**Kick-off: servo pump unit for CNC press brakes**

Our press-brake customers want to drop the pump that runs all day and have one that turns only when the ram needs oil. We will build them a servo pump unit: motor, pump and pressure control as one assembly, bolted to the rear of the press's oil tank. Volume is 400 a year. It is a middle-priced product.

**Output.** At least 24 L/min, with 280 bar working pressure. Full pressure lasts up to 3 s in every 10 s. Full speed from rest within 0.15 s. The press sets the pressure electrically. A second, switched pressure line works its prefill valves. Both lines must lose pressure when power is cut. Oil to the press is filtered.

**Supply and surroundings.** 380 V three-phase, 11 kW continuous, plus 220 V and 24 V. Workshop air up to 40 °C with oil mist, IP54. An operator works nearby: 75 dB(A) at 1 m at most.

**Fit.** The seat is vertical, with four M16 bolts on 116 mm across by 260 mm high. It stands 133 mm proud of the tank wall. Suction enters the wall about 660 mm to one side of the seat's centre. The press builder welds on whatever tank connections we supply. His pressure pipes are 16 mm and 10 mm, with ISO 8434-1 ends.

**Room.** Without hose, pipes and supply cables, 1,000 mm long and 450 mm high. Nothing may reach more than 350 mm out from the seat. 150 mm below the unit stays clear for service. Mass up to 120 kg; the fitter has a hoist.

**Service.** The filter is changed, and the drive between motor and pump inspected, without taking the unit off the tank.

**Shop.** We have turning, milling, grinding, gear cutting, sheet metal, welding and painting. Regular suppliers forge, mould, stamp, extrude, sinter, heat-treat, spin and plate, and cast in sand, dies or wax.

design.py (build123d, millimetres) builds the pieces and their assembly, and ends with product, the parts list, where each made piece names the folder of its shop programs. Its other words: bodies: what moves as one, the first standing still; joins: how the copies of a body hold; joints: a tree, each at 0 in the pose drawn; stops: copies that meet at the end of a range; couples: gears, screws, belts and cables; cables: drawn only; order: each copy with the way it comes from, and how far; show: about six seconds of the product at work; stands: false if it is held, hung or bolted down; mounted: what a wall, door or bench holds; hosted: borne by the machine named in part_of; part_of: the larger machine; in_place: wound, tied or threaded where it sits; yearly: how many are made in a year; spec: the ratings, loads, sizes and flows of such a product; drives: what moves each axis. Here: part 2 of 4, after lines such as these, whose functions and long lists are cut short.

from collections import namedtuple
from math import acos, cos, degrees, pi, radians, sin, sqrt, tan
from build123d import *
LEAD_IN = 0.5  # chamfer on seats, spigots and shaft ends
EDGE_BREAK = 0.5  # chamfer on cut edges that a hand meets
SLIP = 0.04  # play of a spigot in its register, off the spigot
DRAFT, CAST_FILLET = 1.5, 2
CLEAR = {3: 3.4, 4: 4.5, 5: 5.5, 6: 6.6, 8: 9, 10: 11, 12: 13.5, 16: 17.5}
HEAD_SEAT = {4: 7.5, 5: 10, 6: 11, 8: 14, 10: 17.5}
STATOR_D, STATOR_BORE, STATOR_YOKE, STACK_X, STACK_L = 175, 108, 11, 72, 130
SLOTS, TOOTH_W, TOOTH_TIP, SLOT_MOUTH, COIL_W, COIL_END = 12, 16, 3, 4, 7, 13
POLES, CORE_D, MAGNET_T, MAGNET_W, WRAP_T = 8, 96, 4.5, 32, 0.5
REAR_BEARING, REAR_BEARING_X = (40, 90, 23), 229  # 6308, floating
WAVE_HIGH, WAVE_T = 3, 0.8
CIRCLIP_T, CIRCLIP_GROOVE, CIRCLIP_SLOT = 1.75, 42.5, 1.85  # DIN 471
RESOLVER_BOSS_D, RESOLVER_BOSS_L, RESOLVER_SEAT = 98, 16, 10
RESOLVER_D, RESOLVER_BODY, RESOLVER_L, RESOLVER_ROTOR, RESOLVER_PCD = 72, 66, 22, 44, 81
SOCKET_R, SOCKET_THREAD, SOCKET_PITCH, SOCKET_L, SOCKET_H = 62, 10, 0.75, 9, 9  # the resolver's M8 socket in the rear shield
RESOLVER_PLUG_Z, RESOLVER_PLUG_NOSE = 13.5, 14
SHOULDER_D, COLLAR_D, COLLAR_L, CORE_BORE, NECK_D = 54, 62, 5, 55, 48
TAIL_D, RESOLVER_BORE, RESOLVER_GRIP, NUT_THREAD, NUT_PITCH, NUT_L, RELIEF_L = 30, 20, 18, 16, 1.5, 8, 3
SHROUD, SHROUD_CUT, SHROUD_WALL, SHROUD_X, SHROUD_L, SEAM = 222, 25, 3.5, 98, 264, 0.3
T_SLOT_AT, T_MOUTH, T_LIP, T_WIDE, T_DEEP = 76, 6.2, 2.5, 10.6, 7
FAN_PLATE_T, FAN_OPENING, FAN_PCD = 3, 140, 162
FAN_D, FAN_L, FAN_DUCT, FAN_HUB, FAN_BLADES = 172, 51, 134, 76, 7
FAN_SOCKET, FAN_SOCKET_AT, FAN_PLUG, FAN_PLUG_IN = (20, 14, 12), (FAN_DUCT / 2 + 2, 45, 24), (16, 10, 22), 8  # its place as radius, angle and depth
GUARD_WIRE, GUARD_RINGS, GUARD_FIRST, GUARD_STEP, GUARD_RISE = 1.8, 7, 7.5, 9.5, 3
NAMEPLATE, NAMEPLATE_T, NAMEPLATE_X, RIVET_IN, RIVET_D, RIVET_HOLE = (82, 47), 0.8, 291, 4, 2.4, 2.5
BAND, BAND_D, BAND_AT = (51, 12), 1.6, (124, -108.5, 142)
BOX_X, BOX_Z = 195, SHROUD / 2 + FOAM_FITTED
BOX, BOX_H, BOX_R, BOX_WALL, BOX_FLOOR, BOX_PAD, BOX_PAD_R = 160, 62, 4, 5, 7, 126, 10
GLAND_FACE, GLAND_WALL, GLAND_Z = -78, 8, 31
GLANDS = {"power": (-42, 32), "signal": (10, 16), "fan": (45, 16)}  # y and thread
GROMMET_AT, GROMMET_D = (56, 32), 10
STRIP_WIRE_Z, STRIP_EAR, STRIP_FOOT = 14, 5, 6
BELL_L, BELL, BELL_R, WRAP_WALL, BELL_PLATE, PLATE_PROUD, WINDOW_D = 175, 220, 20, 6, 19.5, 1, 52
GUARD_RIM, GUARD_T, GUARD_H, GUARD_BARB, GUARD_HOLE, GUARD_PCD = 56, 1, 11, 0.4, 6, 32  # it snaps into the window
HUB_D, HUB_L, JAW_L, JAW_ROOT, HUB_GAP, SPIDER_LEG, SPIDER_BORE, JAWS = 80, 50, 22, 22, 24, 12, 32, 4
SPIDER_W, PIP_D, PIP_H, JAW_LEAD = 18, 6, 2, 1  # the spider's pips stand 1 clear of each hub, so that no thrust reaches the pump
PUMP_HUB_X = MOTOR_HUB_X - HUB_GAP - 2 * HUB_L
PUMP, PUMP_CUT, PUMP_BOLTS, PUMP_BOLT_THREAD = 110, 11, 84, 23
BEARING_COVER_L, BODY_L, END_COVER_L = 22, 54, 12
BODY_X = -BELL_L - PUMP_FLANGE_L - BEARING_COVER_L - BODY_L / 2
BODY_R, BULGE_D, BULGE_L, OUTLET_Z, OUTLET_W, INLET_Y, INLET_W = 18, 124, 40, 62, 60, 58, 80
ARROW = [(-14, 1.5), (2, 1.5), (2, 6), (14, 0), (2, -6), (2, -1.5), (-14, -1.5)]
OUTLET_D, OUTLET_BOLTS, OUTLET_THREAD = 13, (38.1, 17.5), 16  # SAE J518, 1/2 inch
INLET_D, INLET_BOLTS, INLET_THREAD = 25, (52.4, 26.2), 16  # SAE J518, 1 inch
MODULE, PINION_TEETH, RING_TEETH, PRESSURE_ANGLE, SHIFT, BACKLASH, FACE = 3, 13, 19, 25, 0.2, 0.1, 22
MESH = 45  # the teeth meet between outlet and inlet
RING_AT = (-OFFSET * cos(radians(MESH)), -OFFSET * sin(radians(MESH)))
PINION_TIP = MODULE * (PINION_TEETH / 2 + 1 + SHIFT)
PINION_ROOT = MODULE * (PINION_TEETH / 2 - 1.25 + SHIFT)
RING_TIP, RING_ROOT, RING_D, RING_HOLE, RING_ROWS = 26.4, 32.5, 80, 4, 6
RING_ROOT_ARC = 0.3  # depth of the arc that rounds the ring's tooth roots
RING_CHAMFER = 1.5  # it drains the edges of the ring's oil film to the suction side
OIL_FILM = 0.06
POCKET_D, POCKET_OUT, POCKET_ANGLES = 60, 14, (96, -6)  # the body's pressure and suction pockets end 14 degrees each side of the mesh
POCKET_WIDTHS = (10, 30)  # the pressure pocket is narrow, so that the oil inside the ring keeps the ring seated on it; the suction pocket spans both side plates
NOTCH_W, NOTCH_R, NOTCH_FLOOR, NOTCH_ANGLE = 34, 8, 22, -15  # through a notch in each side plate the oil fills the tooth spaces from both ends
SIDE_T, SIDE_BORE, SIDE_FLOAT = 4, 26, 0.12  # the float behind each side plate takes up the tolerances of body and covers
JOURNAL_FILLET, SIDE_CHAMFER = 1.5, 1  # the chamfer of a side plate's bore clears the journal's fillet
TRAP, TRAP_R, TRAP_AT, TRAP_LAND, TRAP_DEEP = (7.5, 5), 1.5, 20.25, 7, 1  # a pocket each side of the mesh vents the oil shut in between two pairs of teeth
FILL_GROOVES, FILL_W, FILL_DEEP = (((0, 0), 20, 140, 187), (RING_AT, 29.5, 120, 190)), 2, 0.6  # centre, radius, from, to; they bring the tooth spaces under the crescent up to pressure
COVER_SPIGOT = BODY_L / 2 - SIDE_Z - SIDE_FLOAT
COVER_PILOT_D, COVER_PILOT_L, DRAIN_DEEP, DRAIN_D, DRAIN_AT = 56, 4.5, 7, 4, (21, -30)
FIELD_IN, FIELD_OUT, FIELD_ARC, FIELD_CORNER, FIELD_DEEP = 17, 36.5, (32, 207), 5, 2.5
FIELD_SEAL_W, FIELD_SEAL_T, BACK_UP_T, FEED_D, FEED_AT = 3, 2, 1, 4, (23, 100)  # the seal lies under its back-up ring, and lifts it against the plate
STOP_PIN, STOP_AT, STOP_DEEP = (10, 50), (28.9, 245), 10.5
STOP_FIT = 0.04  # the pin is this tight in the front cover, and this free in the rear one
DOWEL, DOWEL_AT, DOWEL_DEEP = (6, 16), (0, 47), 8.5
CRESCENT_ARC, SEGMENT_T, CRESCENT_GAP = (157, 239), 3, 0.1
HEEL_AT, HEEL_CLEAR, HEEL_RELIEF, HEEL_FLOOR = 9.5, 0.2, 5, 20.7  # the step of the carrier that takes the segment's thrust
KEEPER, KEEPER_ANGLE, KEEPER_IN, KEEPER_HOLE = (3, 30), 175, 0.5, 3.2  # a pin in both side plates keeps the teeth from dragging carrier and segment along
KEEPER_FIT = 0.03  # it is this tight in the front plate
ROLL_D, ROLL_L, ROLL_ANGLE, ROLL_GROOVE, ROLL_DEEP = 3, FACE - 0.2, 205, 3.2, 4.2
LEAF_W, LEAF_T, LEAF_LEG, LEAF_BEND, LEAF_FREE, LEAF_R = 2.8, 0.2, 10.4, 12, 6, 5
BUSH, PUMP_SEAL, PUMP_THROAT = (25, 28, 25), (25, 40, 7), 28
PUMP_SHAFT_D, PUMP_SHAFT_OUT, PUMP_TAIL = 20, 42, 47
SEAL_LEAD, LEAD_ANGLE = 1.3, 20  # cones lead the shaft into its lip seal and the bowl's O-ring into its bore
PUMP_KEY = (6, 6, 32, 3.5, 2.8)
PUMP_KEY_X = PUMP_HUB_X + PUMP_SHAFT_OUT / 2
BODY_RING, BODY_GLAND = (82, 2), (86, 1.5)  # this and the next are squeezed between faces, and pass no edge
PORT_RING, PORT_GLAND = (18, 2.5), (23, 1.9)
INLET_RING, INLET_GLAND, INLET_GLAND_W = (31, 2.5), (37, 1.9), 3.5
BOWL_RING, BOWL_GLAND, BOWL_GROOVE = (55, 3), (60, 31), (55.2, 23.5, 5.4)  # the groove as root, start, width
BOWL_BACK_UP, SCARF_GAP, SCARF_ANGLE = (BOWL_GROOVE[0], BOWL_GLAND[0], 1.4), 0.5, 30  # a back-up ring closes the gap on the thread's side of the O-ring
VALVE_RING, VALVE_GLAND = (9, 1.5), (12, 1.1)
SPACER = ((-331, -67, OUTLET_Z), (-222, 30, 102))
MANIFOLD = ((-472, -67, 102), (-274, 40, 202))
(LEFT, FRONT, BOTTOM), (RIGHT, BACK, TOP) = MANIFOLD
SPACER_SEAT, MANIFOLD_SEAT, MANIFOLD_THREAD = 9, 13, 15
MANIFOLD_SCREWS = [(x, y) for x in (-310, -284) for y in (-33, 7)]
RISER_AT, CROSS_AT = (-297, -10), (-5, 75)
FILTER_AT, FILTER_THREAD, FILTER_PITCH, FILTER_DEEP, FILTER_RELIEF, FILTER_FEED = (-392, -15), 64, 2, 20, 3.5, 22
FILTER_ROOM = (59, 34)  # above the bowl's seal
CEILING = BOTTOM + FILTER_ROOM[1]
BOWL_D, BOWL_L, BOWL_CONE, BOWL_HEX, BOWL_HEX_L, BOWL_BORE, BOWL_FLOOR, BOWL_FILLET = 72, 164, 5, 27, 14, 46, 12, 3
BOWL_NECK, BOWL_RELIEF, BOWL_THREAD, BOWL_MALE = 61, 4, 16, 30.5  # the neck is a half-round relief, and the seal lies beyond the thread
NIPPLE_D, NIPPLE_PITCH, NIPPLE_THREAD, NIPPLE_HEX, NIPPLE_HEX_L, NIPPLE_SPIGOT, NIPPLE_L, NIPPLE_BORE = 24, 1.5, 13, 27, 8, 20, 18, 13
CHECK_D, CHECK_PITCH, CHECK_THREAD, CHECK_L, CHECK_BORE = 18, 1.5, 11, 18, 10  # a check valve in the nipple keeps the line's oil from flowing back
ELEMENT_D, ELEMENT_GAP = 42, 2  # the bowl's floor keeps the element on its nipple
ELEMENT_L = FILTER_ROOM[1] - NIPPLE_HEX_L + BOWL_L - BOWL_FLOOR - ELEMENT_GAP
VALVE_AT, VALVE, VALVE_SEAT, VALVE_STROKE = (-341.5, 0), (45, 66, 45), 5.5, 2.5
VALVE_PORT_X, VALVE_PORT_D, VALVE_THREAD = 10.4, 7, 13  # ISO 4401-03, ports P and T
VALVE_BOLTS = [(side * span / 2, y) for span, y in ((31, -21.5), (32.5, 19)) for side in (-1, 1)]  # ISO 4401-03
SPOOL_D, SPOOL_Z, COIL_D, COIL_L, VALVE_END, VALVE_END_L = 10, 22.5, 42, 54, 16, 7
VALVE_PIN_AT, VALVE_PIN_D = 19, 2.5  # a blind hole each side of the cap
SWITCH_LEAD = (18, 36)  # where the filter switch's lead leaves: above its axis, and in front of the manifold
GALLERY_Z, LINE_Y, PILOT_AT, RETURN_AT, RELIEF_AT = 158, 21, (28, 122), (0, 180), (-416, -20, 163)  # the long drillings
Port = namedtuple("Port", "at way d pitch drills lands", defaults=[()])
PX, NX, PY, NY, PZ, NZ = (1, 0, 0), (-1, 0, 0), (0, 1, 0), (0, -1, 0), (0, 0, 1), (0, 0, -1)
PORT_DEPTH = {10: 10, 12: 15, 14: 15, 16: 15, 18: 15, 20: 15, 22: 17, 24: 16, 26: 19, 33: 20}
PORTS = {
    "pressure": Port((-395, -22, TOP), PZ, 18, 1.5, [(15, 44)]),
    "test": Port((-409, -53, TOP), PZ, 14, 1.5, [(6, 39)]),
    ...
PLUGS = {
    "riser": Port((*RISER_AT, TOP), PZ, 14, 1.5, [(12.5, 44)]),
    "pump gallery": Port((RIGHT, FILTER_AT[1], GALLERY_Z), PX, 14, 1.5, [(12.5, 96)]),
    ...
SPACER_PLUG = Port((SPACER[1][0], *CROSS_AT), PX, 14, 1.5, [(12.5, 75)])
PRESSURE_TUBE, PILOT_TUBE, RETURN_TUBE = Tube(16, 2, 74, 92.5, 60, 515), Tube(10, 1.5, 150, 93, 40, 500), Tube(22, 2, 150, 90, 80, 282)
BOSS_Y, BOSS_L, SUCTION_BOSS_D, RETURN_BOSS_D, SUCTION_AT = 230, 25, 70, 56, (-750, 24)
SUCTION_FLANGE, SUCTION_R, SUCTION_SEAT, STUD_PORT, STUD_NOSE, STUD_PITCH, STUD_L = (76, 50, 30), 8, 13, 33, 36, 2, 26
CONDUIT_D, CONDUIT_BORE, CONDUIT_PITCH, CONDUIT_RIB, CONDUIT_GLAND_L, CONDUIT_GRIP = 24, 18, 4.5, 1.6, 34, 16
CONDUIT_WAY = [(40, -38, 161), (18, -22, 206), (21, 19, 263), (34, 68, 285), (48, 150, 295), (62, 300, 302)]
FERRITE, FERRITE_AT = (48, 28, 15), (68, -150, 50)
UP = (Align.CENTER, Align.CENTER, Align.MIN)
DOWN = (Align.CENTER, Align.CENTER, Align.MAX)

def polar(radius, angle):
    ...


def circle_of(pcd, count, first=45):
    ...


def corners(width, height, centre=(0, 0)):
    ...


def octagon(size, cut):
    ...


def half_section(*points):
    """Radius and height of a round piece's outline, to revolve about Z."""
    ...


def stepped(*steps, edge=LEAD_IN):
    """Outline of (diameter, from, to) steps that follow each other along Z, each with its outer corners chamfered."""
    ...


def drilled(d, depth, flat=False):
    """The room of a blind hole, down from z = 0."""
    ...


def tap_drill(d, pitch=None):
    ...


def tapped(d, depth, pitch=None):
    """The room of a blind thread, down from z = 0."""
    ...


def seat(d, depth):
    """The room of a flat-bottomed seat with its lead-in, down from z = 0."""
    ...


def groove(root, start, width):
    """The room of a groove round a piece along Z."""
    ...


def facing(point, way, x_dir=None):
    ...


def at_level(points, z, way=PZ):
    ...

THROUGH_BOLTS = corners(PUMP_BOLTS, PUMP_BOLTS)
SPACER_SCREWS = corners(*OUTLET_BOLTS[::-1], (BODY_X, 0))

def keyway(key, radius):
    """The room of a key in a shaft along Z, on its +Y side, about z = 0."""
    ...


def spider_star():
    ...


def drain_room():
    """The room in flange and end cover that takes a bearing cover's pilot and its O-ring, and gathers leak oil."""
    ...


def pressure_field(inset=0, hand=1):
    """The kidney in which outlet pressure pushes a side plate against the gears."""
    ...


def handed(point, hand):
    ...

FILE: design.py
def bearing_cover(hand):
    """z = 0 lies on the pump body, and the spigot points up toward the gears. The front cover is the rear one's mirror image."""
    back = -BEARING_COVER_L - COVER_PILOT_L
    with BuildPart() as cover:
        extrude(octagon(PUMP, PUMP_CUT), -BEARING_COVER_L)
        chamfer(cover.edges().filter_by(Plane.XY), EDGE_BREAK)
        with Locations(handed(RING_AT, hand)):
            Cylinder((RING_D - SLIP) / 2, COVER_SPIGOT, align=UP)
        Cylinder((COVER_PILOT_D - SLIP) / 2, -back, align=DOWN)
        chamfer(cover.edges().group_by(Axis.Z)[0] + cover.edges().group_by(Axis.Z)[-1], LEAD_IN)
        with Locations((0, 0, COVER_SPIGOT)):
            add(seat(BUSH[1], COVER_SPIGOT - back), mode=Mode.SUBTRACT)
        extrude(Pos(0, 0, COVER_SPIGOT) * pressure_field(hand=hand), FIELD_DEEP, dir=NZ, mode=Mode.SUBTRACT)
        with Locations((*handed(polar(*STOP_AT), hand), COVER_SPIGOT)):
            add(drilled(STOP_PIN[0] + hand * STOP_FIT, STOP_DEEP + 1), mode=Mode.SUBTRACT)
        with Locations(DOWEL_AT):
            add(drilled(DOWEL[0], DOWEL_DEEP + 1), mode=Mode.SUBTRACT)
        with Locations(handed(polar(*DRAIN_AT), hand)):
            Hole(DRAIN_D / 2)
        with Locations(*THROUGH_BOLTS):
            Hole(CLEAR[10] / 2)
    return cover.part


def make_rear_bearing_cover():
    return bearing_cover(1)


def make_front_bearing_cover():
    return bearing_cover(-1)


def body_outline(stock=0):
    """The pump body's section, with its two port pads."""
    with BuildSketch() as outline:
        RectangleRounded(PUMP, PUMP, BODY_R)
        Rectangle(OUTLET_W, OUTLET_Z + stock, align=(Align.CENTER, Align.MIN))
        Rectangle(INLET_Y + stock, INLET_W, align=(Align.MIN, Align.CENTER))
        fillet([v for v in outline.vertices() if abs(abs(v.X) - OUTLET_W / 2) < 0.01 and abs(v.Y - PUMP / 2) < 0.01], 2 * CAST_FILLET)
    return outline.sketch


def arrow():
    """The cast arrow on the bulge, which gives the sense of rotation."""
    with BuildPart() as mark:
        with BuildSketch(Plane.YZ.offset(-BULGE_D / 2 - 2)):
            Polygon(*ARROW[::-1], align=None)
        extrude(amount=8, dir=PX)
        Cylinder(BULGE_D / 2 + 1, BULGE_L, mode=Mode.INTERSECT)
    return mark.part


POCKETS = [(RING_AT[0] + x, RING_AT[1] + y) for x, y in (polar(POCKET_OUT, angle) for angle in POCKET_ANGLES)]
PORT_DRILL = 30


def body_casting(length, stock):
    """The pump body's outside, parted in the middle, with stock on its port pads."""
    with BuildPart() as casting:
        extrude(body_outline(stock), length / 2, taper=1)
        with BuildSketch():
            Circle(BULGE_D / 2)
        extrude(amount=BULGE_L / 2, taper=DRAFT)
        feet = casting.edges().filter_by(GeomType.LINE).filter_by_position(Axis.Z, BULGE_L / 2 - 0.1, BULGE_L / 2 + 0.1)
        fillet([feet.sort_by(Axis.X)[0], feet.sort_by(Axis.Y)[0]], CAST_FILLET)
        mirror(about=Plane.XY)
        add(arrow())
    return casting.part


def make_pump_body():
    with BuildPart() as body:
        add(body_casting(BODY_L, 1))
        split(bisect_by=Plane.YZ.offset(INLET_Y), keep=Keep.BOTTOM)
        split(bisect_by=Plane.XZ.offset(-OUTLET_Z))
        chamfer([edge for axis in (Axis.X, Axis.Y) for edge in body.faces().sort_by(axis)[-1].edges()], EDGE_BREAK)  # round both port pads
        with Locations(RING_AT):
            Hole(RING_D / 2)
        for centre, width in zip(POCKETS, POCKET_WIDTHS):
            with Locations(centre):
                Cylinder(POCKET_D / 2, width, mode=Mode.SUBTRACT)
        for way in (PZ, NZ):
            with Locations(*at_level([RING_AT], way[2] * BODY_L / 2, way)):
                Cylinder(BODY_GLAND[0] / 2, BODY_GLAND[1], align=DOWN, mode=Mode.SUBTRACT)
                with Locations((0, 0, -BODY_GLAND[1])):
                    add(seat(RING_D, BODY_GLAND[1]), mode=Mode.SUBTRACT)
            with Locations(*at_level([DOWEL_AT], way[2] * BODY_L / 2, way)):
                add(drilled(DOWEL[0], DOWEL_DEEP + 1), mode=Mode.SUBTRACT)
        with Locations(*THROUGH_BOLTS):
            Hole(CLEAR[10] / 2)
        for face, d, bolts, thread, depth in ((facing((0, OUTLET_Z, 0), PY, PX), OUTLET_D, OUTLET_BOLTS, 8, OUTLET_THREAD), (facing((INLET_Y, 0, 0), PX, PY), INLET_D, INLET_BOLTS, 10, INLET_THREAD)):
            with Locations(face):
                add(drilled(d, PORT_DRILL), mode=Mode.SUBTRACT)
                with Locations(*corners(*bolts)):
                    add(tapped(thread, depth), mode=Mode.SUBTRACT)
    return body.part


def make_end_cover():
    with BuildPart() as cover:
        extrude(octagon(PUMP, PUMP_CUT), -END_COVER_L)
        add(drain_room(), mode=Mode.SUBTRACT)
        with Locations(*THROUGH_BOLTS):
            Hole(CLEAR[10] / 2)
    return cover.part


def gear_outline(teeth, start, tip, thicker, root=None, crest=None):
    """Involute teeth from radius start to tip, the first on +X. With root, an arc dips to that radius between them; with crest, one rises to that radius over each."""
    angle = radians(PRESSURE_ANGLE)
    base = MODULE * teeth / 2 * cos(angle)
    radii = [start + (tip - start) * (k / 5) ** 1.5 for k in range(6)]
    flank = [(r, degrees((pi / 2 + 2 * SHIFT * tan(angle) + thicker / MODULE) / teeth + tan(angle) - angle - tan(acos(base / r)) + acos(base / r))) for r in radii]
    with BuildSketch() as outline:
        with BuildLine():
            for k in range(teeth):
                middle, step = k * 360 / teeth, 360 / teeth
                rising, falling = ([polar(r, middle + side * half) for r, half in flank] for side in (-1, 1))
                Spline(*rising)
                ThreePointArc(rising[-1], polar(crest or tip, middle), falling[-1])
                Spline(*falling[::-1])
                ThreePointArc(falling[0], polar(root or start, middle + step / 2), polar(start, middle + step - flank[0][1]))
        make_face()
    return outline.sketch


def pinion_steps():
    journal, shoulder = BUSH[0] - SLIP, PUMP_HUB_X - BODY_X
    return [(journal, -PUMP_TAIL, -FACE / 2), (2 * PINION_TIP, -FACE / 2, FACE / 2), (journal, FACE / 2, shoulder), (PUMP_SHAFT_D, shoulder, shoulder + PUMP_SHAFT_OUT)]


def drive_end_outline():
    """From the pinion shaft's keyed end to the foot of the cone on its journal."""
    _, _, (journal, _, shoulder), (d, _, end) = pinion_steps()
    return [(d / 2 - LEAD_IN, end), (d / 2, end - LEAD_IN), (d / 2, shoulder), (journal / 2 - SEAL_LEAD, shoulder), (journal / 2, shoulder - SEAL_LEAD / tan(radians(LEAD_ANGLE)))]


def make_pinion_shaft():
    (journal, tail, _), _, _, (_, _, end) = pinion_steps()
    with BuildPart() as shaft:
        revolve(half_section((0, end), *drive_end_outline(), (journal / 2, tail + LEAD_IN), (journal / 2 - LEAD_IN, tail), (0, tail)), Axis.Z)
        extrude(gear_outline(PINION_TEETH, PINION_ROOT + 1.5, PINION_TIP, -BACKLASH, PINION_ROOT), FACE / 2, both=True)
        fillet([face.inner_wires()[0].edge() for face in shaft.faces().filter_by(Plane.XY).filter_by_position(Axis.Z, -FACE, FACE)], JOURNAL_FILLET)
        with Locations((0, 0, PUMP_KEY_X - BODY_X)):
            add(keyway(PUMP_KEY, PUMP_SHAFT_D / 2), mode=Mode.SUBTRACT)
    return shaft.part


def ring_teeth(stock=0):
    return gear_outline(RING_TEETH, RING_TIP - stock, RING_ROOT - RING_ROOT_ARC, BACKLASH, crest=RING_ROOT)


RING_HOLES = [((*polar((RING_D - OIL_FILM) / 2, k * 360 / RING_TEETH), z), (*polar(1, k * 360 / RING_TEETH), 0)) for k in range(RING_TEETH) for z in (-RING_ROWS / 2, RING_ROWS / 2)]
RING_HOLE_DEEP = 11.5


def make_ring_gear():
    with BuildPart() as ring:
        revolve(half_section((0, -FACE / 2), *stepped((RING_D - OIL_FILM, -FACE / 2, FACE / 2), edge=RING_CHAMFER), (0, FACE / 2)), Axis.Z)
        extrude(ring_teeth(), FACE, both=True, mode=Mode.SUBTRACT)
        with Locations(*[facing(at, way) for at, way in RING_HOLES]):  # oil passes through the tooth roots
            add(drilled(RING_HOLE, RING_HOLE_DEEP), mode=Mode.SUBTRACT)
    return ring.part


SPLIT_R = RING_TIP - OIL_FILM / 2 - SEGMENT_T
CRESCENT_L = FACE - SLIP
KEEPER_AT = tuple(a + b for a, b in zip(RING_AT, polar(SPLIT_R - KEEPER_IN, KEEPER_ANGLE)))


def trap_pockets(hand):
    with BuildSketch() as pockets:
        with Locations(Rot(0, 0, 90 + hand * (MESH - 90)) * Pos(TRAP_AT, 0)):
            with GridLocations(1, TRAP_LAND + TRAP[1], 1, 2):
                RectangleRounded(*TRAP, TRAP_R)
    return pockets.sketch


def fill_arcs(hand):
    """The centre lines of the two grooves that run from the outlet side under the crescent."""
    with BuildLine() as arcs:
        for centre, radius, start, end in FILL_GROOVES:
            CenterArc(handed(centre, hand), radius, 90 + hand * (start - 90), hand * (end - start))
    return arcs.edges()


def suction_notch(hand):
    """It runs out through the side plate's rim toward the body's suction pocket, and uncovers the bearing cover's leak oil hole."""
    with BuildSketch() as notch:
        with Locations(Pos(*handed(RING_AT, hand)) * Rot(0, 0, 90 + hand * (NOTCH_ANGLE - 90)) * Pos(NOTCH_FLOOR, 0)):
            RectangleRounded(RING_D / 2 + NOTCH_R - NOTCH_FLOOR, NOTCH_W, NOTCH_R, align=(Align.MIN, Align.CENTER))
    return notch.sketch


def side_plate(hand):
    """Its running face is up. The front plate is the rear one's mirror image, and holds the keeper pin tight."""
    with BuildPart() as plate:
        with Locations(handed(RING_AT, hand)):
            Cylinder(RING_D / 2 - OIL_FILM, SIDE_T, align=UP)
        chamfer(plate.edges().filter_by(GeomType.CIRCLE), LEAD_IN)
        with Locations((0, 0, SIDE_T)):
            CounterSinkHole(SIDE_BORE / 2, SIDE_BORE / 2 + SIDE_CHAMFER, counter_sink_angle=90)
        for place, d in ((polar(*STOP_AT), STOP_PIN[0] + 0.1), (polar(*FEED_AT), FEED_D), (KEEPER_AT, KEEPER_HOLE if hand > 0 else KEEPER[0] - KEEPER_FIT)):
            with Locations(handed(place, hand)):
                Hole(d / 2)
        extrude(suction_notch(hand), SIDE_T, dir=PZ, mode=Mode.SUBTRACT)
        extrude(Pos(0, 0, SIDE_T) * trap_pockets(hand), TRAP_DEEP, dir=NZ, mode=Mode.SUBTRACT)
        arcs = fill_arcs(hand)
        with BuildSketch(Plane.XY.offset(SIDE_T)):
            for arc in arcs:
                SlotArc(arc, FILL_W)
        extrude(amount=FILL_DEEP, dir=NZ, mode=Mode.SUBTRACT)
    return plate.part


def make_side_plate():
    return side_plate(-1)


def make_rear_side_plate():
    return side_plate(1)


def field_ring(thickness):
    with BuildPart() as ring:
        with BuildSketch():
            add(pressure_field(0.1))
            add(pressure_field(0.1 + FIELD_SEAL_W), mode=Mode.SUBTRACT)
        extrude(amount=thickness, dir=PZ)
    return ring.part


def make_field_seal():
    return field_ring(FIELD_SEAL_T)


def make_back_up_ring():
    return field_ring(BACK_UP_T)


def crescent_outline(outer, inner=None):
    """A part of the crescent between two radii about the ring's centre; the pinion's tips and the stop pin bound it."""
    with BuildSketch() as outline:
        Polygon((0, 0), *[polar(RING_D, angle) for angle in (CRESCENT_ARC[0], sum(CRESCENT_ARC) / 2, CRESCENT_ARC[1])], align=None)
        with Locations(RING_AT):
            Circle(outer, mode=Mode.INTERSECT)
            if inner:
                Circle(inner, mode=Mode.SUBTRACT)
        Circle(PINION_TIP + OIL_FILM / 2, mode=Mode.SUBTRACT)
        with Locations(polar(*STOP_AT)):
            Circle(STOP_PIN[0] / 2, mode=Mode.SUBTRACT)
    return outline.sketch


ROLL_PLACE = Pos(*RING_AT) * Rot(0, 0, ROLL_ANGLE)
ROLL_FLOOR = SPLIT_R - CRESCENT_GAP - ROLL_DEEP


def cut_at_heel(outline, mode):
    """What lies before the heel's face, or with INTERSECT behind it."""
    with BuildSketch() as rest:
        add(outline)
        with Locations(ROLL_PLACE * Pos(0, HEEL_AT)):
            Rectangle(RING_D, RING_D, align=(Align.CENTER, Align.MIN), mode=mode)
    return rest.sketch


def carrier_outline():
    with BuildSketch() as outline:
        add(crescent_outline(SPLIT_R - CRESCENT_GAP))
        add(cut_at_heel(crescent_outline(RING_TIP - HEEL_CLEAR), Mode.INTERSECT))
    return outline.sketch


def segment_outline():
    return cut_at_heel(crescent_outline(SPLIT_R + SEGMENT_T, SPLIT_R), Mode.SUBTRACT)


def make_crescent_carrier():
    with BuildPart() as carrier:
        extrude(carrier_outline(), CRESCENT_L / 2, both=True)
        with Locations(KEEPER_AT):
            Hole(KEEPER_HOLE / 2)
        with Locations(ROLL_PLACE * Pos(HEEL_FLOOR, HEEL_AT)):  # relief, so that the segment's end meets a flat face
            Box(2 * ROLL_DEEP, HEEL_RELIEF, FACE, align=(Align.MIN, Align.MAX, Align.CENTER), mode=Mode.SUBTRACT)
        with Locations(ROLL_PLACE * Pos(ROLL_FLOOR, 0)):  # groove for the seal roll and its spring
            Box(2 * ROLL_DEEP, ROLL_GROOVE, FACE, align=(Align.MIN, Align.CENTER, Align.CENTER), mode=Mode.SUBTRACT)
    return carrier.part


def make_crescent_segment():
    with BuildPart() as segment:
        extrude(segment_outline(), CRESCENT_L / 2, both=True)
        with Locations(KEEPER_AT):
            Hole(KEEPER_HOLE / 2)
    return segment.part


def make_seal_roll():
    with BuildPart() as roll:
        Cylinder(ROLL_D / 2, ROLL_L)
    return roll.part


def make_leaf_spring():
    with BuildPart() as leaf:
        with BuildSketch(Plane.XZ):
            with BuildLine():
                first = Line((-LEAF_LEG, LEAF_T / 2), (0, LEAF_T / 2))
                bend = JernArc(first @ 1, first % 1, LEAF_R + LEAF_T / 2, LEAF_BEND)
                PolarLine(bend @ 1, LEAF_LEG, LEAF_BEND)
            trace(line_width=LEAF_T)
        extrude(amount=LEAF_W / 2, both=True)
    return leaf.part


# ---------------------------------------------------------------- manifold, filter and lines

def block(low, high):
    """A block with all twelve edges broken."""
    middle, size = (Vector(low) + Vector(high)) / 2, Vector(high) - Vector(low)
    with BuildPart() as part:
        with Locations(middle):
            Box(*size)
        for plane in (Plane.XY, Plane.YZ, Plane.ZX):
            with BuildSketch(Plane(middle, plane.x_dir, plane.z_dir)) as side:
                Rectangle(size.dot(plane.x_dir), size.dot(plane.y_dir))
                chamfer(side.vertices(), EDGE_BREAK)
            extrude(amount=size.length, both=True, mode=Mode.INTERSECT)
    return part.part


def port_room(port):
    with BuildPart() as room:
        add(tapped(port.d, PORT_DEPTH[port.d], port.pitch))
        for d, depth in port.drills:
            add(drilled(d, depth))
    return room.part


SPACER_RISERS = [((BODY_X, 0, OUTLET_Z), NZ, CROSS_AT[1] - OUTLET_Z + 2), ((*RISER_AT, BOTTOM), PZ, BOTTOM - CROSS_AT[1] + 2)]


def make_spacer():
    with BuildPart() as spacer:
        add(block(*SPACER))
        for at, way, depth in SPACER_RISERS:
            with Locations(facing(at, way)):
                add(drilled(OUTLET_D, depth), mode=Mode.SUBTRACT)
                Cylinder(PORT_GLAND[0] / 2, PORT_GLAND[1], align=DOWN, mode=Mode.SUBTRACT)
        with Locations(facing(SPACER_PLUG.at, SPACER_PLUG.way)):
            add(port_room(SPACER_PLUG), mode=Mode.SUBTRACT)
        with Locations(*at_level(SPACER_SCREWS, BOTTOM)):
            CounterBoreHole(CLEAR[8] / 2, HEAD_SEAT[8] / 2, SPACER_SEAT)
        with Locations(*at_level(MANIFOLD_SCREWS, BOTTOM)):
            add(tapped(8, MANIFOLD_THREAD), mode=Mode.SUBTRACT)
    return spacer.part


VALVE_HOLES = [(VALVE_AT[0] + x, VALVE_AT[1] + y) for x, y in VALVE_BOLTS]
FILTER_OUTLET = Port((*FILTER_AT, CEILING), NZ, NIPPLE_D, NIPPLE_PITCH, [(16, 30)])
MANIFOLD_DRILLS = [  # place, way out, diameter, depth
    ((*RISER_AT, BOTTOM), NZ, OUTLET_D, GALLERY_Z - BOTTOM),  # up from the spacer
    ((FILTER_AT[0] + FILTER_FEED, FILTER_AT[1], CEILING), NZ, 11, PORTS["filter inlet"].at[2] - CEILING),  # down into the bowl
    ((*RELIEF_AT[:2], CEILING), NZ, 9, RELIEF_AT[2] - CEILING),  # to the relief valve, ahead of the element
    ((VALVE_AT[0] + VALVE_PORT_X, VALVE_AT[1], TOP), PZ, VALVE_PORT_D, TOP - GALLERY_Z),  # the valve's P
    ((VALVE_AT[0] - VALVE_PORT_X, VALVE_AT[1], TOP), PZ, VALVE_PORT_D, TOP - RETURN_AT[1]),  # the valve's T
]


def bowl_seat_outline():
    """From the end of the bowl's thread, over the cone that leads its O-ring in, to the end of the sealing bore; heights from the underside."""
    r, mouth = BOWL_GLAND[0] / 2, tap_drill(FILTER_THREAD, FILTER_PITCH) / 2
    return [(mouth, FILTER_DEEP), (r, FILTER_DEEP + (mouth - r) / tan(radians(LEAD_ANGLE))), (r, BOWL_GLAND[1])]


def make_manifold():
    with BuildPart() as manifold:
        add(block(*MANIFOLD))
        with Locations((*FILTER_AT, BOTTOM)):  # the bowl's thread, its sealing bore and the room above
            Cylinder(FILTER_THREAD / 2, FILTER_DEEP, align=UP, mode=Mode.SUBTRACT)
            add(revolve(half_section((0, FILTER_DEEP), *bowl_seat_outline(), (0, BOWL_GLAND[1])), Axis.Z, mode=Mode.PRIVATE), mode=Mode.SUBTRACT)
            Cylinder(FILTER_ROOM[0] / 2, FILTER_ROOM[1], align=UP, mode=Mode.SUBTRACT)
        for port in (*PORTS.values(), *PLUGS.values(), FILTER_OUTLET):
            with Locations(facing(port.at, port.way)):
                add(port_room(port), mode=Mode.SUBTRACT)
        for at, way, d, depth in MANIFOLD_DRILLS:
            with Locations(facing(at, way)):
                add(drilled(d, depth), mode=Mode.SUBTRACT)
        with Locations(*at_level(MANIFOLD_SCREWS, TOP)):
            Hole(CLEAR[8] / 2)
            add(seat(HEAD_SEAT[8], MANIFOLD_SEAT), mode=Mode.SUBTRACT)
        with Locations(*at_level(VALVE_HOLES, TOP)):
            add(tapped(5, VALVE_THREAD), mode=Mode.SUBTRACT)
    return manifold.part


BOWL_END = -BOWL_L - BOWL_CONE - BOWL_HEX_L
BOWL_KNOB, KNOB_CHAMFER = 30, 2  # the chamfer runs in past the hexagon's flats


def bowl_outline():
    r, spigot, thread = BOWL_D / 2, BOWL_GLAND[0] / 2 - SLIP, FILTER_THREAD / 2
    return [(BOWL_KNOB / 2 - KNOB_CHAMFER, BOWL_END), (BOWL_KNOB / 2, BOWL_END + KNOB_CHAMFER), (BOWL_KNOB / 2, -BOWL_L - BOWL_CONE),
            (r - EDGE_BREAK, -BOWL_L), (r, EDGE_BREAK - BOWL_L), (r, -1), (r - 1, 0),
            (thread, 0), (thread, BOWL_THREAD - 1.5), (thread - 1.5, BOWL_THREAD), (spigot, BOWL_THREAD), (spigot, BOWL_MALE - LEAD_IN), (spigot - LEAD_IN, BOWL_MALE)]


def make_filter_bowl():
    with BuildPart() as room:
        add(seat(BOWL_BORE, BOWL_MALE + BOWL_L - BOWL_FLOOR))
        fillet(room.edges().group_by(Axis.Z)[0], BOWL_FILLET)
    with BuildPart() as bowl:
        revolve(half_section((0, BOWL_END), *bowl_outline(), (0, BOWL_MALE)), Axis.Z)
        add(groove(*BOWL_GROOVE), mode=Mode.SUBTRACT)
        with Locations((0, 0, BOWL_RELIEF / 2)):
            Torus((BOWL_NECK + BOWL_RELIEF) / 2, BOWL_RELIEF / 2, mode=Mode.SUBTRACT)
        with BuildSketch(Plane.XY.offset(BOWL_END)):
            Circle(BOWL_KNOB)
            RegularPolygon(BOWL_HEX / 2, 6, major_radius=False, mode=Mode.SUBTRACT)
        extrude(amount=BOWL_HEX_L - 1, mode=Mode.SUBTRACT)
        with Locations((0, 0, BOWL_MALE)):
            add(room.part, mode=Mode.SUBTRACT)
    return bowl.part


NIPPLE_STEPS = [(NIPPLE_SPIGOT - 0.1, -NIPPLE_HEX_L - NIPPLE_L, -NIPPLE_HEX_L), (NIPPLE_HEX + 6, -NIPPLE_HEX_L, 0), (NIPPLE_D - 2.4, 0, RELIEF_L), (NIPPLE_D, RELIEF_L, NIPPLE_THREAD)]


def make_filter_nipple():
    with BuildPart() as nipple:
        revolve(half_section((NIPPLE_BORE / 2, NIPPLE_STEPS[0][1]), *stepped(*NIPPLE_STEPS), (NIPPLE_BORE / 2, NIPPLE_THREAD)), Axis.Z)
        with BuildSketch():
            RegularPolygon(NIPPLE_HEX / 2, 6, major_radius=False)
        extrude(amount=BOWL_D, both=True, mode=Mode.INTERSECT)
        with Locations((0, 0, NIPPLE_THREAD)):  # the check valve's thread, and the floor on which it seats
            Cylinder(CHECK_D / 2, CHECK_THREAD + 1.5 * CHECK_PITCH, align=DOWN, mode=Mode.SUBTRACT)
            Cylinder(tap_drill(CHECK_D, CHECK_PITCH) / 2, CHECK_L, align=DOWN, mode=Mode.SUBTRACT)
    return nipple.part


def tube_line(tube):
    """A tube's centre line: up from the origin, then bent toward +Y."""
    with BuildLine(Plane.YZ) as line:
        first = Line((0, 0), (0, tube.first))
        bend = JernArc((0, tube.first), (0, 1), tube.radius, -tube.angle)
        corner = (tube.radius * (1 - cos(radians(tube.angle))), tube.first + tube.radius * sin(radians(tube.angle)))
        PolarLine(corner, tube.second, 90 - tube.angle)
    return line.wire()


def bent_tube(tube):
    with BuildPart() as part:
        with BuildSketch():
            Circle(tube.d / 2)
            Circle(tube.d / 2 - tube.wall, mode=Mode.SUBTRACT)
        sweep(path=tube_line(tube))
    return part.part


def make_pressure_tube():
    return bent_tube(PRESSURE_TUBE)


def make_pilot_tube():
    return bent_tube(PILOT_TUBE)


def make_return_tube():
    return bent_tube(RETURN_TUBE)


def make_suction_flange():
    length, width, height = SUCTION_FLANGE
    with BuildPart() as flange:
        with BuildSketch():
            RectangleRounded(length, width, SUCTION_R)
        extrude(amount=height)
        Hole(INLET_D / 2)
        with Locations((0, 0, height)):
            add(tapped(STUD_PORT, PORT_DEPTH[STUD_PORT], STUD_PITCH), mode=Mode.SUBTRACT)
            with Locations(*corners(*INLET_BOLTS)):
                CounterBoreHole(CLEAR[10] / 2, HEAD_SEAT[10] / 2, SUCTION_SEAT)
        with BuildSketch():
            Circle(INLET_GLAND[0] / 2)
            Circle(INLET_GLAND[0] / 2 - INLET_GLAND_W, mode=Mode.SUBTRACT)
        extrude(amount=INLET_GLAND[1], mode=Mode.SUBTRACT)
    return flange.part


def boss_outline(d):
    return [(d / 2 - EDGE_BREAK, -BOSS_L), (d / 2, EDGE_BREAK - BOSS_L), (d / 2, -2), (d / 2 - 2, 0)]


def tank_boss(d, thread):
    with BuildPart() as boss:
        revolve(half_section((thread / 2, -BOSS_L), *boss_outline(d), (thread / 2, 0)), Axis.Z)
    return boss.part


def make_suction_boss():
    return tank_boss(SUCTION_BOSS_D, STUD_PORT)


def make_return_boss():
    return tank_boss(RETURN_BOSS_D, PORTS["return"].d)


# ---------------------------------------------------------------- bought parts

SOCKET_HEAD = {4: (7, 3), 5: (8.5, 4), 6: (10, 5), 8: (13, 6), 10: (16, 8), 12: (18, 10)}  # ISO 4762: head, key
PAN_HEAD = {4: (8, 3.1)}  # ISO 7045
HEX_HEAD = {10: (16, 6.4), 12: (18, 7.5), 16: (24, 10)}  # ISO 4017
PLUG_HEAD = {10: (14, 3, 8, 5), 12: (17, 3, 12, 6), 14: (19, 3, 12, 6)}  # DIN 908: collar, its height, thread length, key


def hexagon(flats, start, end):
    """A hexagon along Z with its corners turned off."""
    r = flats / 2
    with BuildPart() as part:
        revolve(half_section((0, start), (0.96 * r, start), (1.2 * r, start + 0.14 * r), (1.2 * r, end - 0.14 * r), (0.96 * r, end), (0, end)), Axis.Z)
        with BuildSketch(Plane.XY.offset(start)):
            RegularPolygon(r, 6, major_radius=False)
        extrude(amount=end - start, mode=Mode.INTERSECT)
    return part.part


def shank(d, length, top=0):
    tip = min(0.6, 0.12 * d)
    with BuildPart() as part:
        revolve(half_section((0, top), (d / 2, top), (d / 2, tip - length), (d / 2 - tip, -length), (0, -length)), Axis.Z)
    return part.part


def ring(bore, outside, width):
    with BuildPart() as part:
        Cylinder(outside / 2, width, align=UP)
        Hole(bore / 2)
    return part.part


def socket_screw(d, length):
    head, key = SOCKET_HEAD[d]
    with BuildPart() as screw:
        add(shank(d, length))
        revolve(half_section((0, 0), (head / 2, 0), (head / 2, 0.9 * d), (head / 2 - 0.09 * d, d), (0, d)), Axis.Z)
        with BuildSketch(Plane.XY.offset(d)):
            RegularPolygon(key / 2, 6, major_radius=False)
        extrude(amount=-0.55 * d, mode=Mode.SUBTRACT)
    return screw.part

def pan_screw(d, length):
    head, high = PAN_HEAD[d]
    with BuildPart() as screw:
        add(shank(d, length))
        Cylinder(head / 2, high, align=UP)
        fillet(screw.edges().group_by(Axis.Z)[-1], 0.55 * high)
        with Locations((0, 0, high)):
            Box(d, 0.22 * d, high, mode=Mode.SUBTRACT)
            Box(0.22 * d, d, high, mode=Mode.SUBTRACT)
    return screw.part


def hex_bolt(d, length):
    with BuildPart() as bolt:
        add(shank(d, length))
        add(hexagon(HEX_HEAD[d][0], 0, HEX_HEAD[d][1]))
    return bolt.part


def screw_plug(d):
    collar, high, length, key = PLUG_HEAD[d]
    with BuildPart() as plug:
        add(shank(d, length))
        revolve(half_section((0, 0), (collar / 2, 0), (collar / 2, high - 0.5), (collar / 2 - 0.5, high), (0, high)), Axis.Z)
        with BuildSketch(Plane.XY.offset(high)):
            RegularPolygon(key / 2, 6, major_radius=False)
        extrude(amount=-key, mode=Mode.SUBTRACT)
    return plug.part


def dowel(d, length):
    with BuildPart() as pin:
        revolve(half_section((0, 0), *stepped((d, 0, length), edge=min(0.6, d / 10)), (0, length)), Axis.Z)
    return pin.part


def o_ring(bore, cord):
    with BuildPart() as part:
        Torus((bore + cord) / 2, cord / 2)
    return part.part


def make_bowl_back_up_ring():
    with BuildPart() as part:
        add(ring(*BOWL_BACK_UP))
        with Locations(Rot(SCARF_ANGLE, 0, 0)):  # the scarf cut lets it open over the bowl's rim
            Box(BOWL_D, BOWL_D, SCARF_GAP, align=(Align.MIN, Align.CENTER, Align.CENTER), mode=Mode.SUBTRACT)
    return part.part


def parallel_key(key):
    with BuildPart() as part:
        with BuildSketch():
            SlotOverall(key[2], key[0])
        extrude(amount=key[1])
        chamfer(part.faces().sort_by(Axis.Z)[0].edges() + part.faces().sort_by(Axis.Z)[-1].edges(), 0.3)
    return part.part


def lip_seal(bore, outside, width):
    r, h = bore / 2, (outside - bore) / 2
    case = [(0.93, 0), (1, 0.1), (1, 0.9), (0.93, 1), (0.76, 1), (0.72, 0.95), (0.72, 0.28)]
    lip = [(0.3, 0.28), (0.25, 0.42), (0.36, 0.56), (0.36, 0.88), (0.23, 0.95), (0, 0.72), (0.2, 0.28), (0.22, 0)]
    with BuildPart() as seal:
        revolve(half_section(*[(r + a * h, b * width) for a, b in case], *[(r + a * width, b * width) for a, b in lip]), Axis.Z)
    return seal.part


def inner_ring(bore, outside, width):
    """Inner ring with its balls and their cage."""
    h = (outside - bore) / 2
    with BuildPart() as part:
        add(ring(bore, bore + 0.6 * h, width))
        with Locations(*[(x, y, width / 2) for x, y in circle_of(bore + h, 8)]):
            Sphere(0.3 * h)
        with Locations((0, 0, width / 2 - 1)):
            add(ring(bore + 0.8 * h, bore + 1.2 * h, 2))
    return part.part


def outer_ring(bore, outside, width):
    """Outer ring with its raceway and both seals."""
    h = (outside - bore) / 2
    with BuildPart() as part:
        add(ring(outside - 0.64 * h, outside, width))
        with Locations((0, 0, width / 2)):
            Torus(bore / 2 + h / 2, 0.3 * h + 0.02, mode=Mode.SUBTRACT)
        with Locations((0, 0, 0.5), (0, 0, width - 2)):
            add(ring(bore + 0.6 * h + 0.1, outside - 1, 1.5))
    return part.part


def make_circlip():
    inner, wide = CIRCLIP_GROOVE / 2, 4.7
    with BuildPart() as clip:
        with BuildSketch():
            with Locations((0, 0.2 * wide)):
                Circle(inner + 0.8 * wide)
            with Locations((0, -inner)):
                Rectangle(15.6, 12)
            Circle(inner, mode=Mode.SUBTRACT)
            Rectangle(5.6, 2 * inner, align=(Align.CENTER, Align.MAX), mode=Mode.SUBTRACT)
            with Locations((-5.3, -inner - 3.2), (5.3, -inner - 3.2)):
                Circle(1.25, mode=Mode.SUBTRACT)
        extrude(amount=CIRCLIP_T)
    return clip.part


def make_wave_spring():
    wave = (WAVE_HIGH - WAVE_T) / 2
    rims = [Edge.make_spline([(*polar(d / 2, a), wave + wave * cos(radians(3 * a))) for a in range(0, 360, 10)], periodic=True) for d in (REAR_BEARING[1] - 12, REAR_BEARING[1] - 0.6)]
    with BuildPart() as spring:
        extrude(Face.make_surface_from_curves(*rims), amount=WAVE_T, dir=PZ)
    return spring.part


def make_stator_stack():
    yoke = STATOR_D / 2 - STATOR_YOKE
    with BuildPart() as stack:
        with BuildSketch():
            Circle(STATOR_D / 2)
            Circle(yoke, mode=Mode.SUBTRACT)
            Circle(STATOR_BORE / 2 + TOOTH_TIP)
            with PolarLocations(0, SLOTS):
                Rectangle(yoke + 1, TOOTH_W, align=(Align.MIN, Align.CENTER))
            with PolarLocations(0, SLOTS, start_angle=180 / SLOTS):
                Rectangle(STATOR_BORE / 2 + TOOTH_TIP + 1, SLOT_MOUTH, align=(Align.MIN, Align.CENTER), mode=Mode.SUBTRACT)
            Circle(STATOR_BORE / 2, mode=Mode.SUBTRACT)
        extrude(amount=STACK_L)
    return stack.part


def make_tooth_coil():
    inner = STATOR_BORE / 2 + TOOTH_TIP + 0.5
    with BuildPart() as coil:
        with BuildSketch(Plane.YZ.offset(inner)):
            RectangleRounded(TOOTH_W + 2 * COIL_W, STACK_L + 2 * COIL_END, COIL_END - 1)
            RectangleRounded(TOOTH_W, STACK_L + 6, 3, mode=Mode.SUBTRACT)
        extrude(amount=STATOR_D / 2 - STATOR_YOKE - inner - 2)
    return coil.part


def make_rotor_core():
    with BuildPart() as core:
        with BuildSketch():
            Circle(CORE_D / 2)
            Circle(CORE_BORE / 2, mode=Mode.SUBTRACT)
            with PolarLocations((CORE_D + CORE_BORE) / 4, POLES):
                Circle(4, mode=Mode.SUBTRACT)
        extrude(amount=STACK_L)
    return core.part


def make_magnet():
    with BuildPart() as magnet:
        add(ring(CORE_D, CORE_D + 2 * MAGNET_T, STACK_L))
        Box(CORE_D, MAGNET_W, STACK_L, align=(Align.MIN, Align.CENTER, Align.MIN), mode=Mode.INTERSECT)
    return magnet.part


def make_resolver_stator():
    with BuildPart() as stator:
        add(ring(RESOLVER_ROTOR + 1, RESOLVER_D - SLIP, RESOLVER_SEAT))
        add(ring(RESOLVER_ROTOR + 1, RESOLVER_BODY, RESOLVER_L))
    return stator.part


def keyed(d):
    """A round insert with the flat that lets it in one way only."""
    with BuildSketch() as insert:
        Circle(d / 2)
        split(bisect_by=Plane.YZ.offset(-0.4 * d))
    return insert.sketch


def make_resolver_socket():
    """z = 0 lies on the rear shield."""
    with BuildPart() as socket:
        add(shank(SOCKET_THREAD, SOCKET_L))
        add(hexagon(13, 0, 3))
        extrude(keyed(8), SOCKET_H)
    return socket.part


def make_resolver_plug():
    """Angled; its lead leaves along X."""
    with BuildPart() as plug:
        with Locations((0, 0, 3)):
            Cylinder(10 / 2, RESOLVER_PLUG_Z + 1, align=UP)
        fillet(plug.edges().group_by(Axis.Z)[-1], 2)
        with Locations(facing((0, 0, RESOLVER_PLUG_Z), PX)):
            Cylinder(6 / 2, RESOLVER_PLUG_NOSE, align=UP)
        extrude(keyed(8), SOCKET_H, mode=Mode.SUBTRACT)
    return plug.part


def plug_section(size):
    """A flat plug with the cut corner that lets it in one way only."""
    with BuildSketch() as section:
        Rectangle(*size[:2])
        chamfer(section.vertices().group_by(Axis.X)[0].sort_by(Axis.Y)[0], size[1] / 4)
    return section.sketch


def flat_plug(size):
    """z = 0 lies on the floor of its socket."""
    with BuildPart() as plug:
        extrude(plug_section(size), size[2])
        chamfer(plug.edges().group_by(Axis.Z)[0] + plug.edges().group_by(Axis.Z)[-1], LEAD_IN)
    return plug.part


def thin_nut(d, high):
    with BuildPart() as nut:
        add(hexagon(HEX_HEAD[d][0], 0, high))
        Hole(d / 2)
    return nut.part


FAN_SOCKET_PLACE = Rot(0, 0, FAN_SOCKET_AT[1]) * facing((FAN_SOCKET_AT[0], 0, FAN_SOCKET_AT[2]), PX, PZ)
FAN_PLUG_PLACE = FAN_SOCKET_PLACE * Pos(0, 0, FAN_SOCKET[2] - FAN_PLUG_IN)


def make_fan_frame():
    """z = 0 is the outlet side, with the struts and the motor."""
    with BuildPart() as frame:
        revolve(half_section((FAN_DUCT / 2, 0), (FAN_D / 2, 0), (FAN_D / 2, 5), (FAN_DUCT / 2 + 3, 5), (FAN_DUCT / 2 + 3, FAN_L - 8), (FAN_D / 2, FAN_L - 8),
                             (FAN_D / 2, FAN_L), (FAN_OPENING / 2, FAN_L), (FAN_DUCT / 2, FAN_L - 8)), Axis.Z)
        Cylinder(FAN_HUB / 2, 5, align=UP)
        Cylinder(FAN_HUB / 2 - 5, FAN_L - 16, align=UP)
        with PolarLocations(0, 4, start_angle=45):
            Box(FAN_DUCT / 2 + 1, 7, 5, align=(Align.MIN, Align.CENTER, Align.MIN))
        with Locations((0, 0, FAN_L - 16)):
            Hole(8 / 2, 24)
        with Locations(*at_level(circle_of(FAN_PCD, 4, 0), FAN_L)):
            Hole(4 / 2, 8)
        with Locations(FAN_SOCKET_PLACE):
            Box(*FAN_SOCKET, align=UP)
        extrude(FAN_PLUG_PLACE * plug_section(FAN_PLUG), FAN_PLUG_IN, mode=Mode.SUBTRACT)
    return frame.part


def make_fan_impeller():
    with BuildPart() as blade:
        for r, chord, lean in ((FAN_HUB / 2 - 3, 32, 52), (FAN_DUCT / 2 - 5, 46, 36)):
            with BuildSketch(Plane.YZ.offset(r)):
                Rectangle(chord, 2, rotation=lean)
        loft()
    with BuildPart() as impeller:
        with Locations((0, 0, 6)):
            Cylinder(FAN_HUB / 2, FAN_L - 12, align=UP)
        fillet(impeller.edges().group_by(Axis.Z)[-1], 5)
        with Locations((0, 0, FAN_L / 2)):
            with PolarLocations(0, FAN_BLADES):
                add(blade.part)
        Cylinder(FAN_HUB / 2 - 4.5, FAN_L - 15.9, align=UP, mode=Mode.SUBTRACT)
        with Locations((0, 0, FAN_L - 15)):
            Cylinder(7.96 / 2, 22, align=DOWN)
    return impeller.part


def make_fan_guard():
    """Wire rings under two crossed hairpins, with an eye at each end."""
    r, eye, last = GUARD_WIRE / 2, 3.2, GUARD_FIRST + (GUARD_RINGS - 1) * GUARD_STEP
    high = r + GUARD_RISE
    with BuildPart() as arm:
        for side in (-1, 1):
            with BuildLine() as way:
                FilletPolyline((GUARD_FIRST - 3, side * eye, high), (last + 4, side * eye, high), (last + 10, side * eye, r), (FAN_PCD / 2, side * eye, r), radius=3)
            with BuildSketch(Plane(origin=way.line @ 0, z_dir=PX)):
                Circle(r)
            sweep(path=way.wire())
        with BuildSketch():
            with Locations((FAN_PCD / 2, 0)):
                Circle(eye + r + 0.1)
                Circle(CLEAR[4] / 2, mode=Mode.SUBTRACT)
        extrude(amount=GUARD_WIRE + 0.2)
    with BuildPart() as guard:
        with Locations((0, 0, high - 1.5 * r)):
            for k in range(GUARD_RINGS):
                Torus(GUARD_FIRST + k * GUARD_STEP, r, rotation=(0, 0, 45))
        with PolarLocations(0, 4):
            add(arm.part)
    return guard.part


def make_slot_nut():
    with BuildPart() as nut:
        Box(16, T_WIDE - 0.4, T_DEEP - 1, align=DOWN)
        chamfer(nut.edges().group_by(Axis.Z)[0], 1)
        Hole(6 / 2)
    return nut.part


def make_rivet():
    r, back = RIVET_D / 2, -NAMEPLATE_T - SHROUD_WALL
    with BuildPart() as rivet:
        revolve(half_section((0.7, 1), (1.7, 0.8), (2.5, 0.35), (2.5, 0), (r, 0), (r, back), (1.75, back), (1.75, back - 1), (r, back - RIVET_D), (0.7, back - RIVET_D)), Axis.Z)
    return rivet.part


def cable_gland(thread, flats, length, bore, grip=None):
    with BuildPart() as gland:
        add(shank(thread, GLAND_WALL + 1))
        add(hexagon(flats, 0, 0.2 * length))
        Cylinder(0.42 * flats, 0.3 * length, align=UP)
        add(hexagon(flats, 0.26 * length, 0.68 * length))
        revolve(half_section((0, length / 2), (0.47 * flats, length / 2), (0.47 * flats, 0.82 * length), (0.36 * flats, length), (0, length)), Axis.Z)
        Hole(bore / 2)
        if grip:
            with Locations((0, 0, length)):
                Hole(CONDUIT_D / 2, grip)
    return gland.part


def make_grommet():
    """It lines the box's floor and the panel under it."""
    end = SHROUD / 2 - SHROUD_WALL - 0.5 - BOX_Z - BOX_FLOOR
    with BuildPart() as grommet:
        revolve(half_section((2, 1.5), (GROMMET_D / 2 + 2, 1.5), (GROMMET_D / 2 + 2, 0), (GROMMET_D / 2, 0), (GROMMET_D / 2, end), (2, end)), Axis.Z)
    return grommet.part


def terminal_strip(strip):
    """A row of screw terminals along Y; the wires come in along X."""
    length, high = strip.poles * strip.pitch, STRIP_WIRE_Z + strip.bore + 2
    with BuildPart() as part:
        Box(10, length + 4 * STRIP_EAR, STRIP_FOOT, align=UP)
        Box(strip.width, length, high, align=UP)
        with GridLocations(1, length + 2 * STRIP_EAR, 1, 2):
            Hole(CLEAR[4] / 2)
        with GridLocations(1, strip.pitch, 1, strip.poles):
            with Locations(facing((0, 0, STRIP_WIRE_Z), PX)):
                Cylinder(strip.bore / 2, strip.width, mode=Mode.SUBTRACT)
            with Locations((-strip.width / 4, 0, high), (strip.width / 4, 0, high)):
                Cylinder(0.6 * strip.bore, 3, mode=Mode.SUBTRACT)
    return part.part


def make_earth_lug():
    with BuildPart() as lug:
        Cylinder(5, 1, align=UP)
        Box(4, 12, 1, align=(Align.CENTER, Align.MAX, Align.MIN))
        with Locations(facing((0, -9, 3.2), NY)):
            add(ring(4.6, 6.2, 8))
        Hole(CLEAR[5] / 2)
    return lug.part


def conduit_line():
    """From the floor of the gland's socket, with z = 0 on the shaft's axis."""
    start = Vector(BOX_X + GLAND_FACE - CONDUIT_GLAND_L + CONDUIT_GRIP, GLANDS["power"][0], BOX_Z + GLAND_Z)
    mouth = start - Vector(CONDUIT_GRIP + 1, 0, 0)
    return Wire([Edge.make_line(start, mouth), Edge.make_spline([mouth, *map(Vector, CONDUIT_WAY)], tangents=[Vector(NX), Vector(0.08, 1, 0.03).normalized()], scale=False)])


def make_conduit():
    line = conduit_line()
    count = 2 * round(line.length / CONDUIT_PITCH)
    planes, across = [], Vector(PZ)
    for k in range(count + 1):
        way = line % (k / count)
        across = (across - way * across.dot(way)).normalized()
        planes.append(Plane(line @ (k / count), across, way))
    ribs = [Edge.make_circle(CONDUIT_D / 2 - CONDUIT_RIB * (k % 2), plane) for k, plane in enumerate(planes)]
    bore = [Edge.make_circle(CONDUIT_BORE / 2, plane) for plane in (*planes[:-1:4], planes[-1])]
    walls = [Face.make_surface_from_curves(a, b) for rings in (ribs, bore) for a, b in zip(rings, rings[1:])]
    with BuildPart() as conduit:
        add(Solid(Shell(walls + [Face(Wire([ribs[k]]), [Wire([bore[k]])]) for k in (0, -1)])).fix())
    return conduit.part


def make_ferrite():
    with BuildPart() as core:
        with Locations((0, 0, -FERRITE[2] / 2)):
            add(ring(FERRITE[1], FERRITE[0], FERRITE[2]))
        fillet(core.edges().filter_by(GeomType.CIRCLE), 3)
    return core.part


def make_tag_band():
    with BuildSketch() as loop:
        SlotOverall(*BAND, align=(Align.MIN, Align.CENTER))
    way = loop.wire()
    with BuildPart() as band:
        with BuildSketch(Plane(way @ 0, z_dir=way % 0)):
            Circle(BAND_D / 2)
        sweep(path=way)
    return band.part


def make_spider():
    with BuildPart() as spider:
        with BuildSketch():
            add(spider_star())
            Circle(HUB_D / 2 - 0.5, mode=Mode.INTERSECT)
            Circle(SPIDER_BORE / 2, mode=Mode.SUBTRACT)
        extrude(amount=SPIDER_W / 2, both=True)
        with PolarLocations((JAW_ROOT + HUB_D / 2) / 2, JAWS, start_angle=90 / JAWS):
            Cylinder(PIP_D / 2, SPIDER_W + 2 * PIP_H)
    return spider.part


def make_window_guard():
    """A cup with a pierced floor: it keeps fingers from the coupling, lets leak oil drip out, and is prised out to see the spider."""
    r, floor = WINDOW_D / 2 - 0.1, GUARD_H - GUARD_T
    with BuildPart() as guard:
        revolve(half_section((r - GUARD_T, -GUARD_T), (GUARD_RIM / 2, -GUARD_T), (GUARD_RIM / 2, 0), (r, 0), (r, WRAP_WALL), (WINDOW_D / 2 + GUARD_BARB, WRAP_WALL + GUARD_BARB),
                             (r - LEAD_IN, GUARD_H), (0, GUARD_H), (0, floor), (r - GUARD_T - LEAD_IN, floor), (r - GUARD_T, WRAP_WALL)), Axis.Z)
        with Locations((0, 0), *circle_of(GUARD_PCD, 6, 0)):
            Hole(GUARD_HOLE / 2)
    return guard.part


def make_element():
    with BuildPart() as element:
        with BuildSketch():
            Polygon(*[polar(ELEMENT_D / 2 - 0.5 - 5 * (k % 2), k * 7.5) for k in range(48)], align=None)
        extrude(amount=-ELEMENT_L)
        with Locations((0, 0, 0), (0, 0, NIPPLE_L - ELEMENT_L)):
            Cylinder(ELEMENT_D / 2, NIPPLE_L, align=DOWN)
        Cylinder((NIPPLE_STEPS[0][0] - 0.08) / 2, ELEMENT_L - 5, align=DOWN, mode=Mode.SUBTRACT)
        with Locations(*[facing((0, 0, -z), PX) for z in (30, 82, 134)]):
            Cylinder(4, ELEMENT_D, mode=Mode.SUBTRACT)
    return element.part


def make_valve_body():
    """ISO 4401-03 body."""
    width, length, height = VALVE
    with BuildPart() as body:
        Box(width, length, height, align=UP)
        chamfer(body.edges().filter_by(Axis.Y), 1)
        with Locations(facing((0, 0, SPOOL_Z), PY)):
            Cylinder(SPOOL_D / 2, length, mode=Mode.SUBTRACT)
        for side in (-1, 1):
            with Locations(facing((0, side * 6, SPOOL_Z), PY)):
                Cylinder(SPOOL_D / 2 + 4, 5, mode=Mode.SUBTRACT)
            with Locations(facing((0, side * length / 2, SPOOL_Z), (0, side, 0))):
                Cylinder(VALVE_END / 2, VALVE_END_L + 2, align=DOWN, mode=Mode.SUBTRACT)
            with Locations((side * VALVE_PORT_X, 0, 0)):
                Cylinder(VALVE_GLAND[0] / 2, VALVE_GLAND[1], align=UP, mode=Mode.SUBTRACT)
                Cylinder(VALVE_PORT_D / 2, 10, align=UP, mode=Mode.SUBTRACT)
            with Locations((side * 7, side * 4.5, 5)):
                Box(8, 8, 6, align=UP, mode=Mode.SUBTRACT)
            with Locations((side * 6, side * 6, 6)):
                Box(7, 4.8, SPOOL_Z - 8, align=UP, mode=Mode.SUBTRACT)
        with Locations(*at_level(VALVE_BOLTS, height)):
            CounterBoreHole(CLEAR[5] / 2, HEAD_SEAT[5] / 2, VALVE_SEAT)
        with Locations(*[facing((side * VALVE_PIN_AT, -length / 2, SPOOL_Z), NY) for side in (-1, 1)]):
            Hole(VALVE_PIN_D / 2, 4)
    return body.part


def valve_end():
    """The threaded neck by which cap and solenoid sit in the valve's body."""
    with BuildPart() as neck:
        add(shank(VALVE_END, VALVE_END_L))
        Hole(SPOOL_D / 2 + 0.2)
    return neck.part


def make_valve_cap():
    with BuildPart() as cap:
        add(valve_end())
        revolve(half_section((0, 0), (10.5, 0), (10.5, 9), (9.5, 10), (0, 10)), Axis.Z)
        add(hexagon(24, 0, 4))
    return cap.part


def make_valve_coil():
    with BuildPart() as coil:
        Cylinder(COIL_D / 2, COIL_L, align=UP)
        fillet(coil.edges().group_by(Axis.Z)[-1], 3)
        add(valve_end())
        Cylinder(SPOOL_D / 2 + 0.2, 1, align=UP, mode=Mode.SUBTRACT)
        with Locations((0, 0, 1)):
            Cylinder(18.1 / 2, 31, align=UP, mode=Mode.SUBTRACT)
    return coil.part


def make_valve_plug():
    with BuildPart() as plug:
        Cylinder(15, 12, align=UP)
        fillet(plug.edges().group_by(Axis.Z)[-1], 3)
    return plug.part


def make_valve_spool():
    """Spool and armature along Z; released, the waist joins P to T."""
    r, end = SPOOL_D / 2 - 0.02, VALVE[1] / 2
    with BuildPart() as spool:
        revolve(half_section((0, VALVE_STROKE - end), (r, VALVE_STROKE - end), (r, -9), (2, -9), (2, 5.5), (r, 5.5), (r, end + 4), (9, end + 4), (9, end + 32), (0, end + 32)), Axis.Z)
    return spool.part


def cartridge(port, flats, nose, length):
    """The part of a screw-in valve that sits in the manifold, with its hexagon."""
    with BuildPart() as part:
        add(shank(port.d, PORT_DEPTH[port.d] - 3))
        add(shank(nose, length))
        add(hexagon(flats, 0, 8))
    return part.part


def make_relief_valve():
    with BuildPart() as valve:
        add(cartridge(PORTS["relief"], 27, 15.95, 48))
        Cylinder(11, 30, align=UP)
    return valve.part


def make_relief_cap():
    with BuildPart() as cap:
        Cylinder(15, 42, align=UP)
        fillet(cap.edges().group_by(Axis.Z)[-1], 13)
        Cylinder(11, 22, align=UP, mode=Mode.SUBTRACT)
    return cap.part


def make_bypass_valve():
    """The line's oil flows round its waist."""
    with BuildPart() as valve:
        add(cartridge(PORTS["bypass"], 22, 9, 30))
        with Locations((0, 0, -28)):
            add(shank(12.95, 8))
    return valve.part


def make_filter_switch():
    """Line pressure acts behind its thread, and the pump's pressure on its nose."""
    with BuildPart() as switch:
        add(cartridge(PORTS["filter inlet"], 27, 15.95, 32))
        Cylinder(12, 46, align=UP)
        fillet(switch.edges().group_by(Axis.Z)[-1], 3)
        with Locations(facing((0, 0, SWITCH_LEAD[1]), PY)):
            Cylinder(4, SWITCH_LEAD[0], align=UP)
    return switch.part


def make_check_valve():
    with BuildPart() as valve:
        add(shank(CHECK_D, CHECK_THREAD))
        add(shank(tap_drill(CHECK_D, CHECK_PITCH) - 0.2, CHECK_L))
        Hole(CHECK_BORE / 2)
        with BuildSketch():
            RegularPolygon(12 / 2, 6, major_radius=False)
        extrude(amount=-4, mode=Mode.SUBTRACT)
    return valve.part
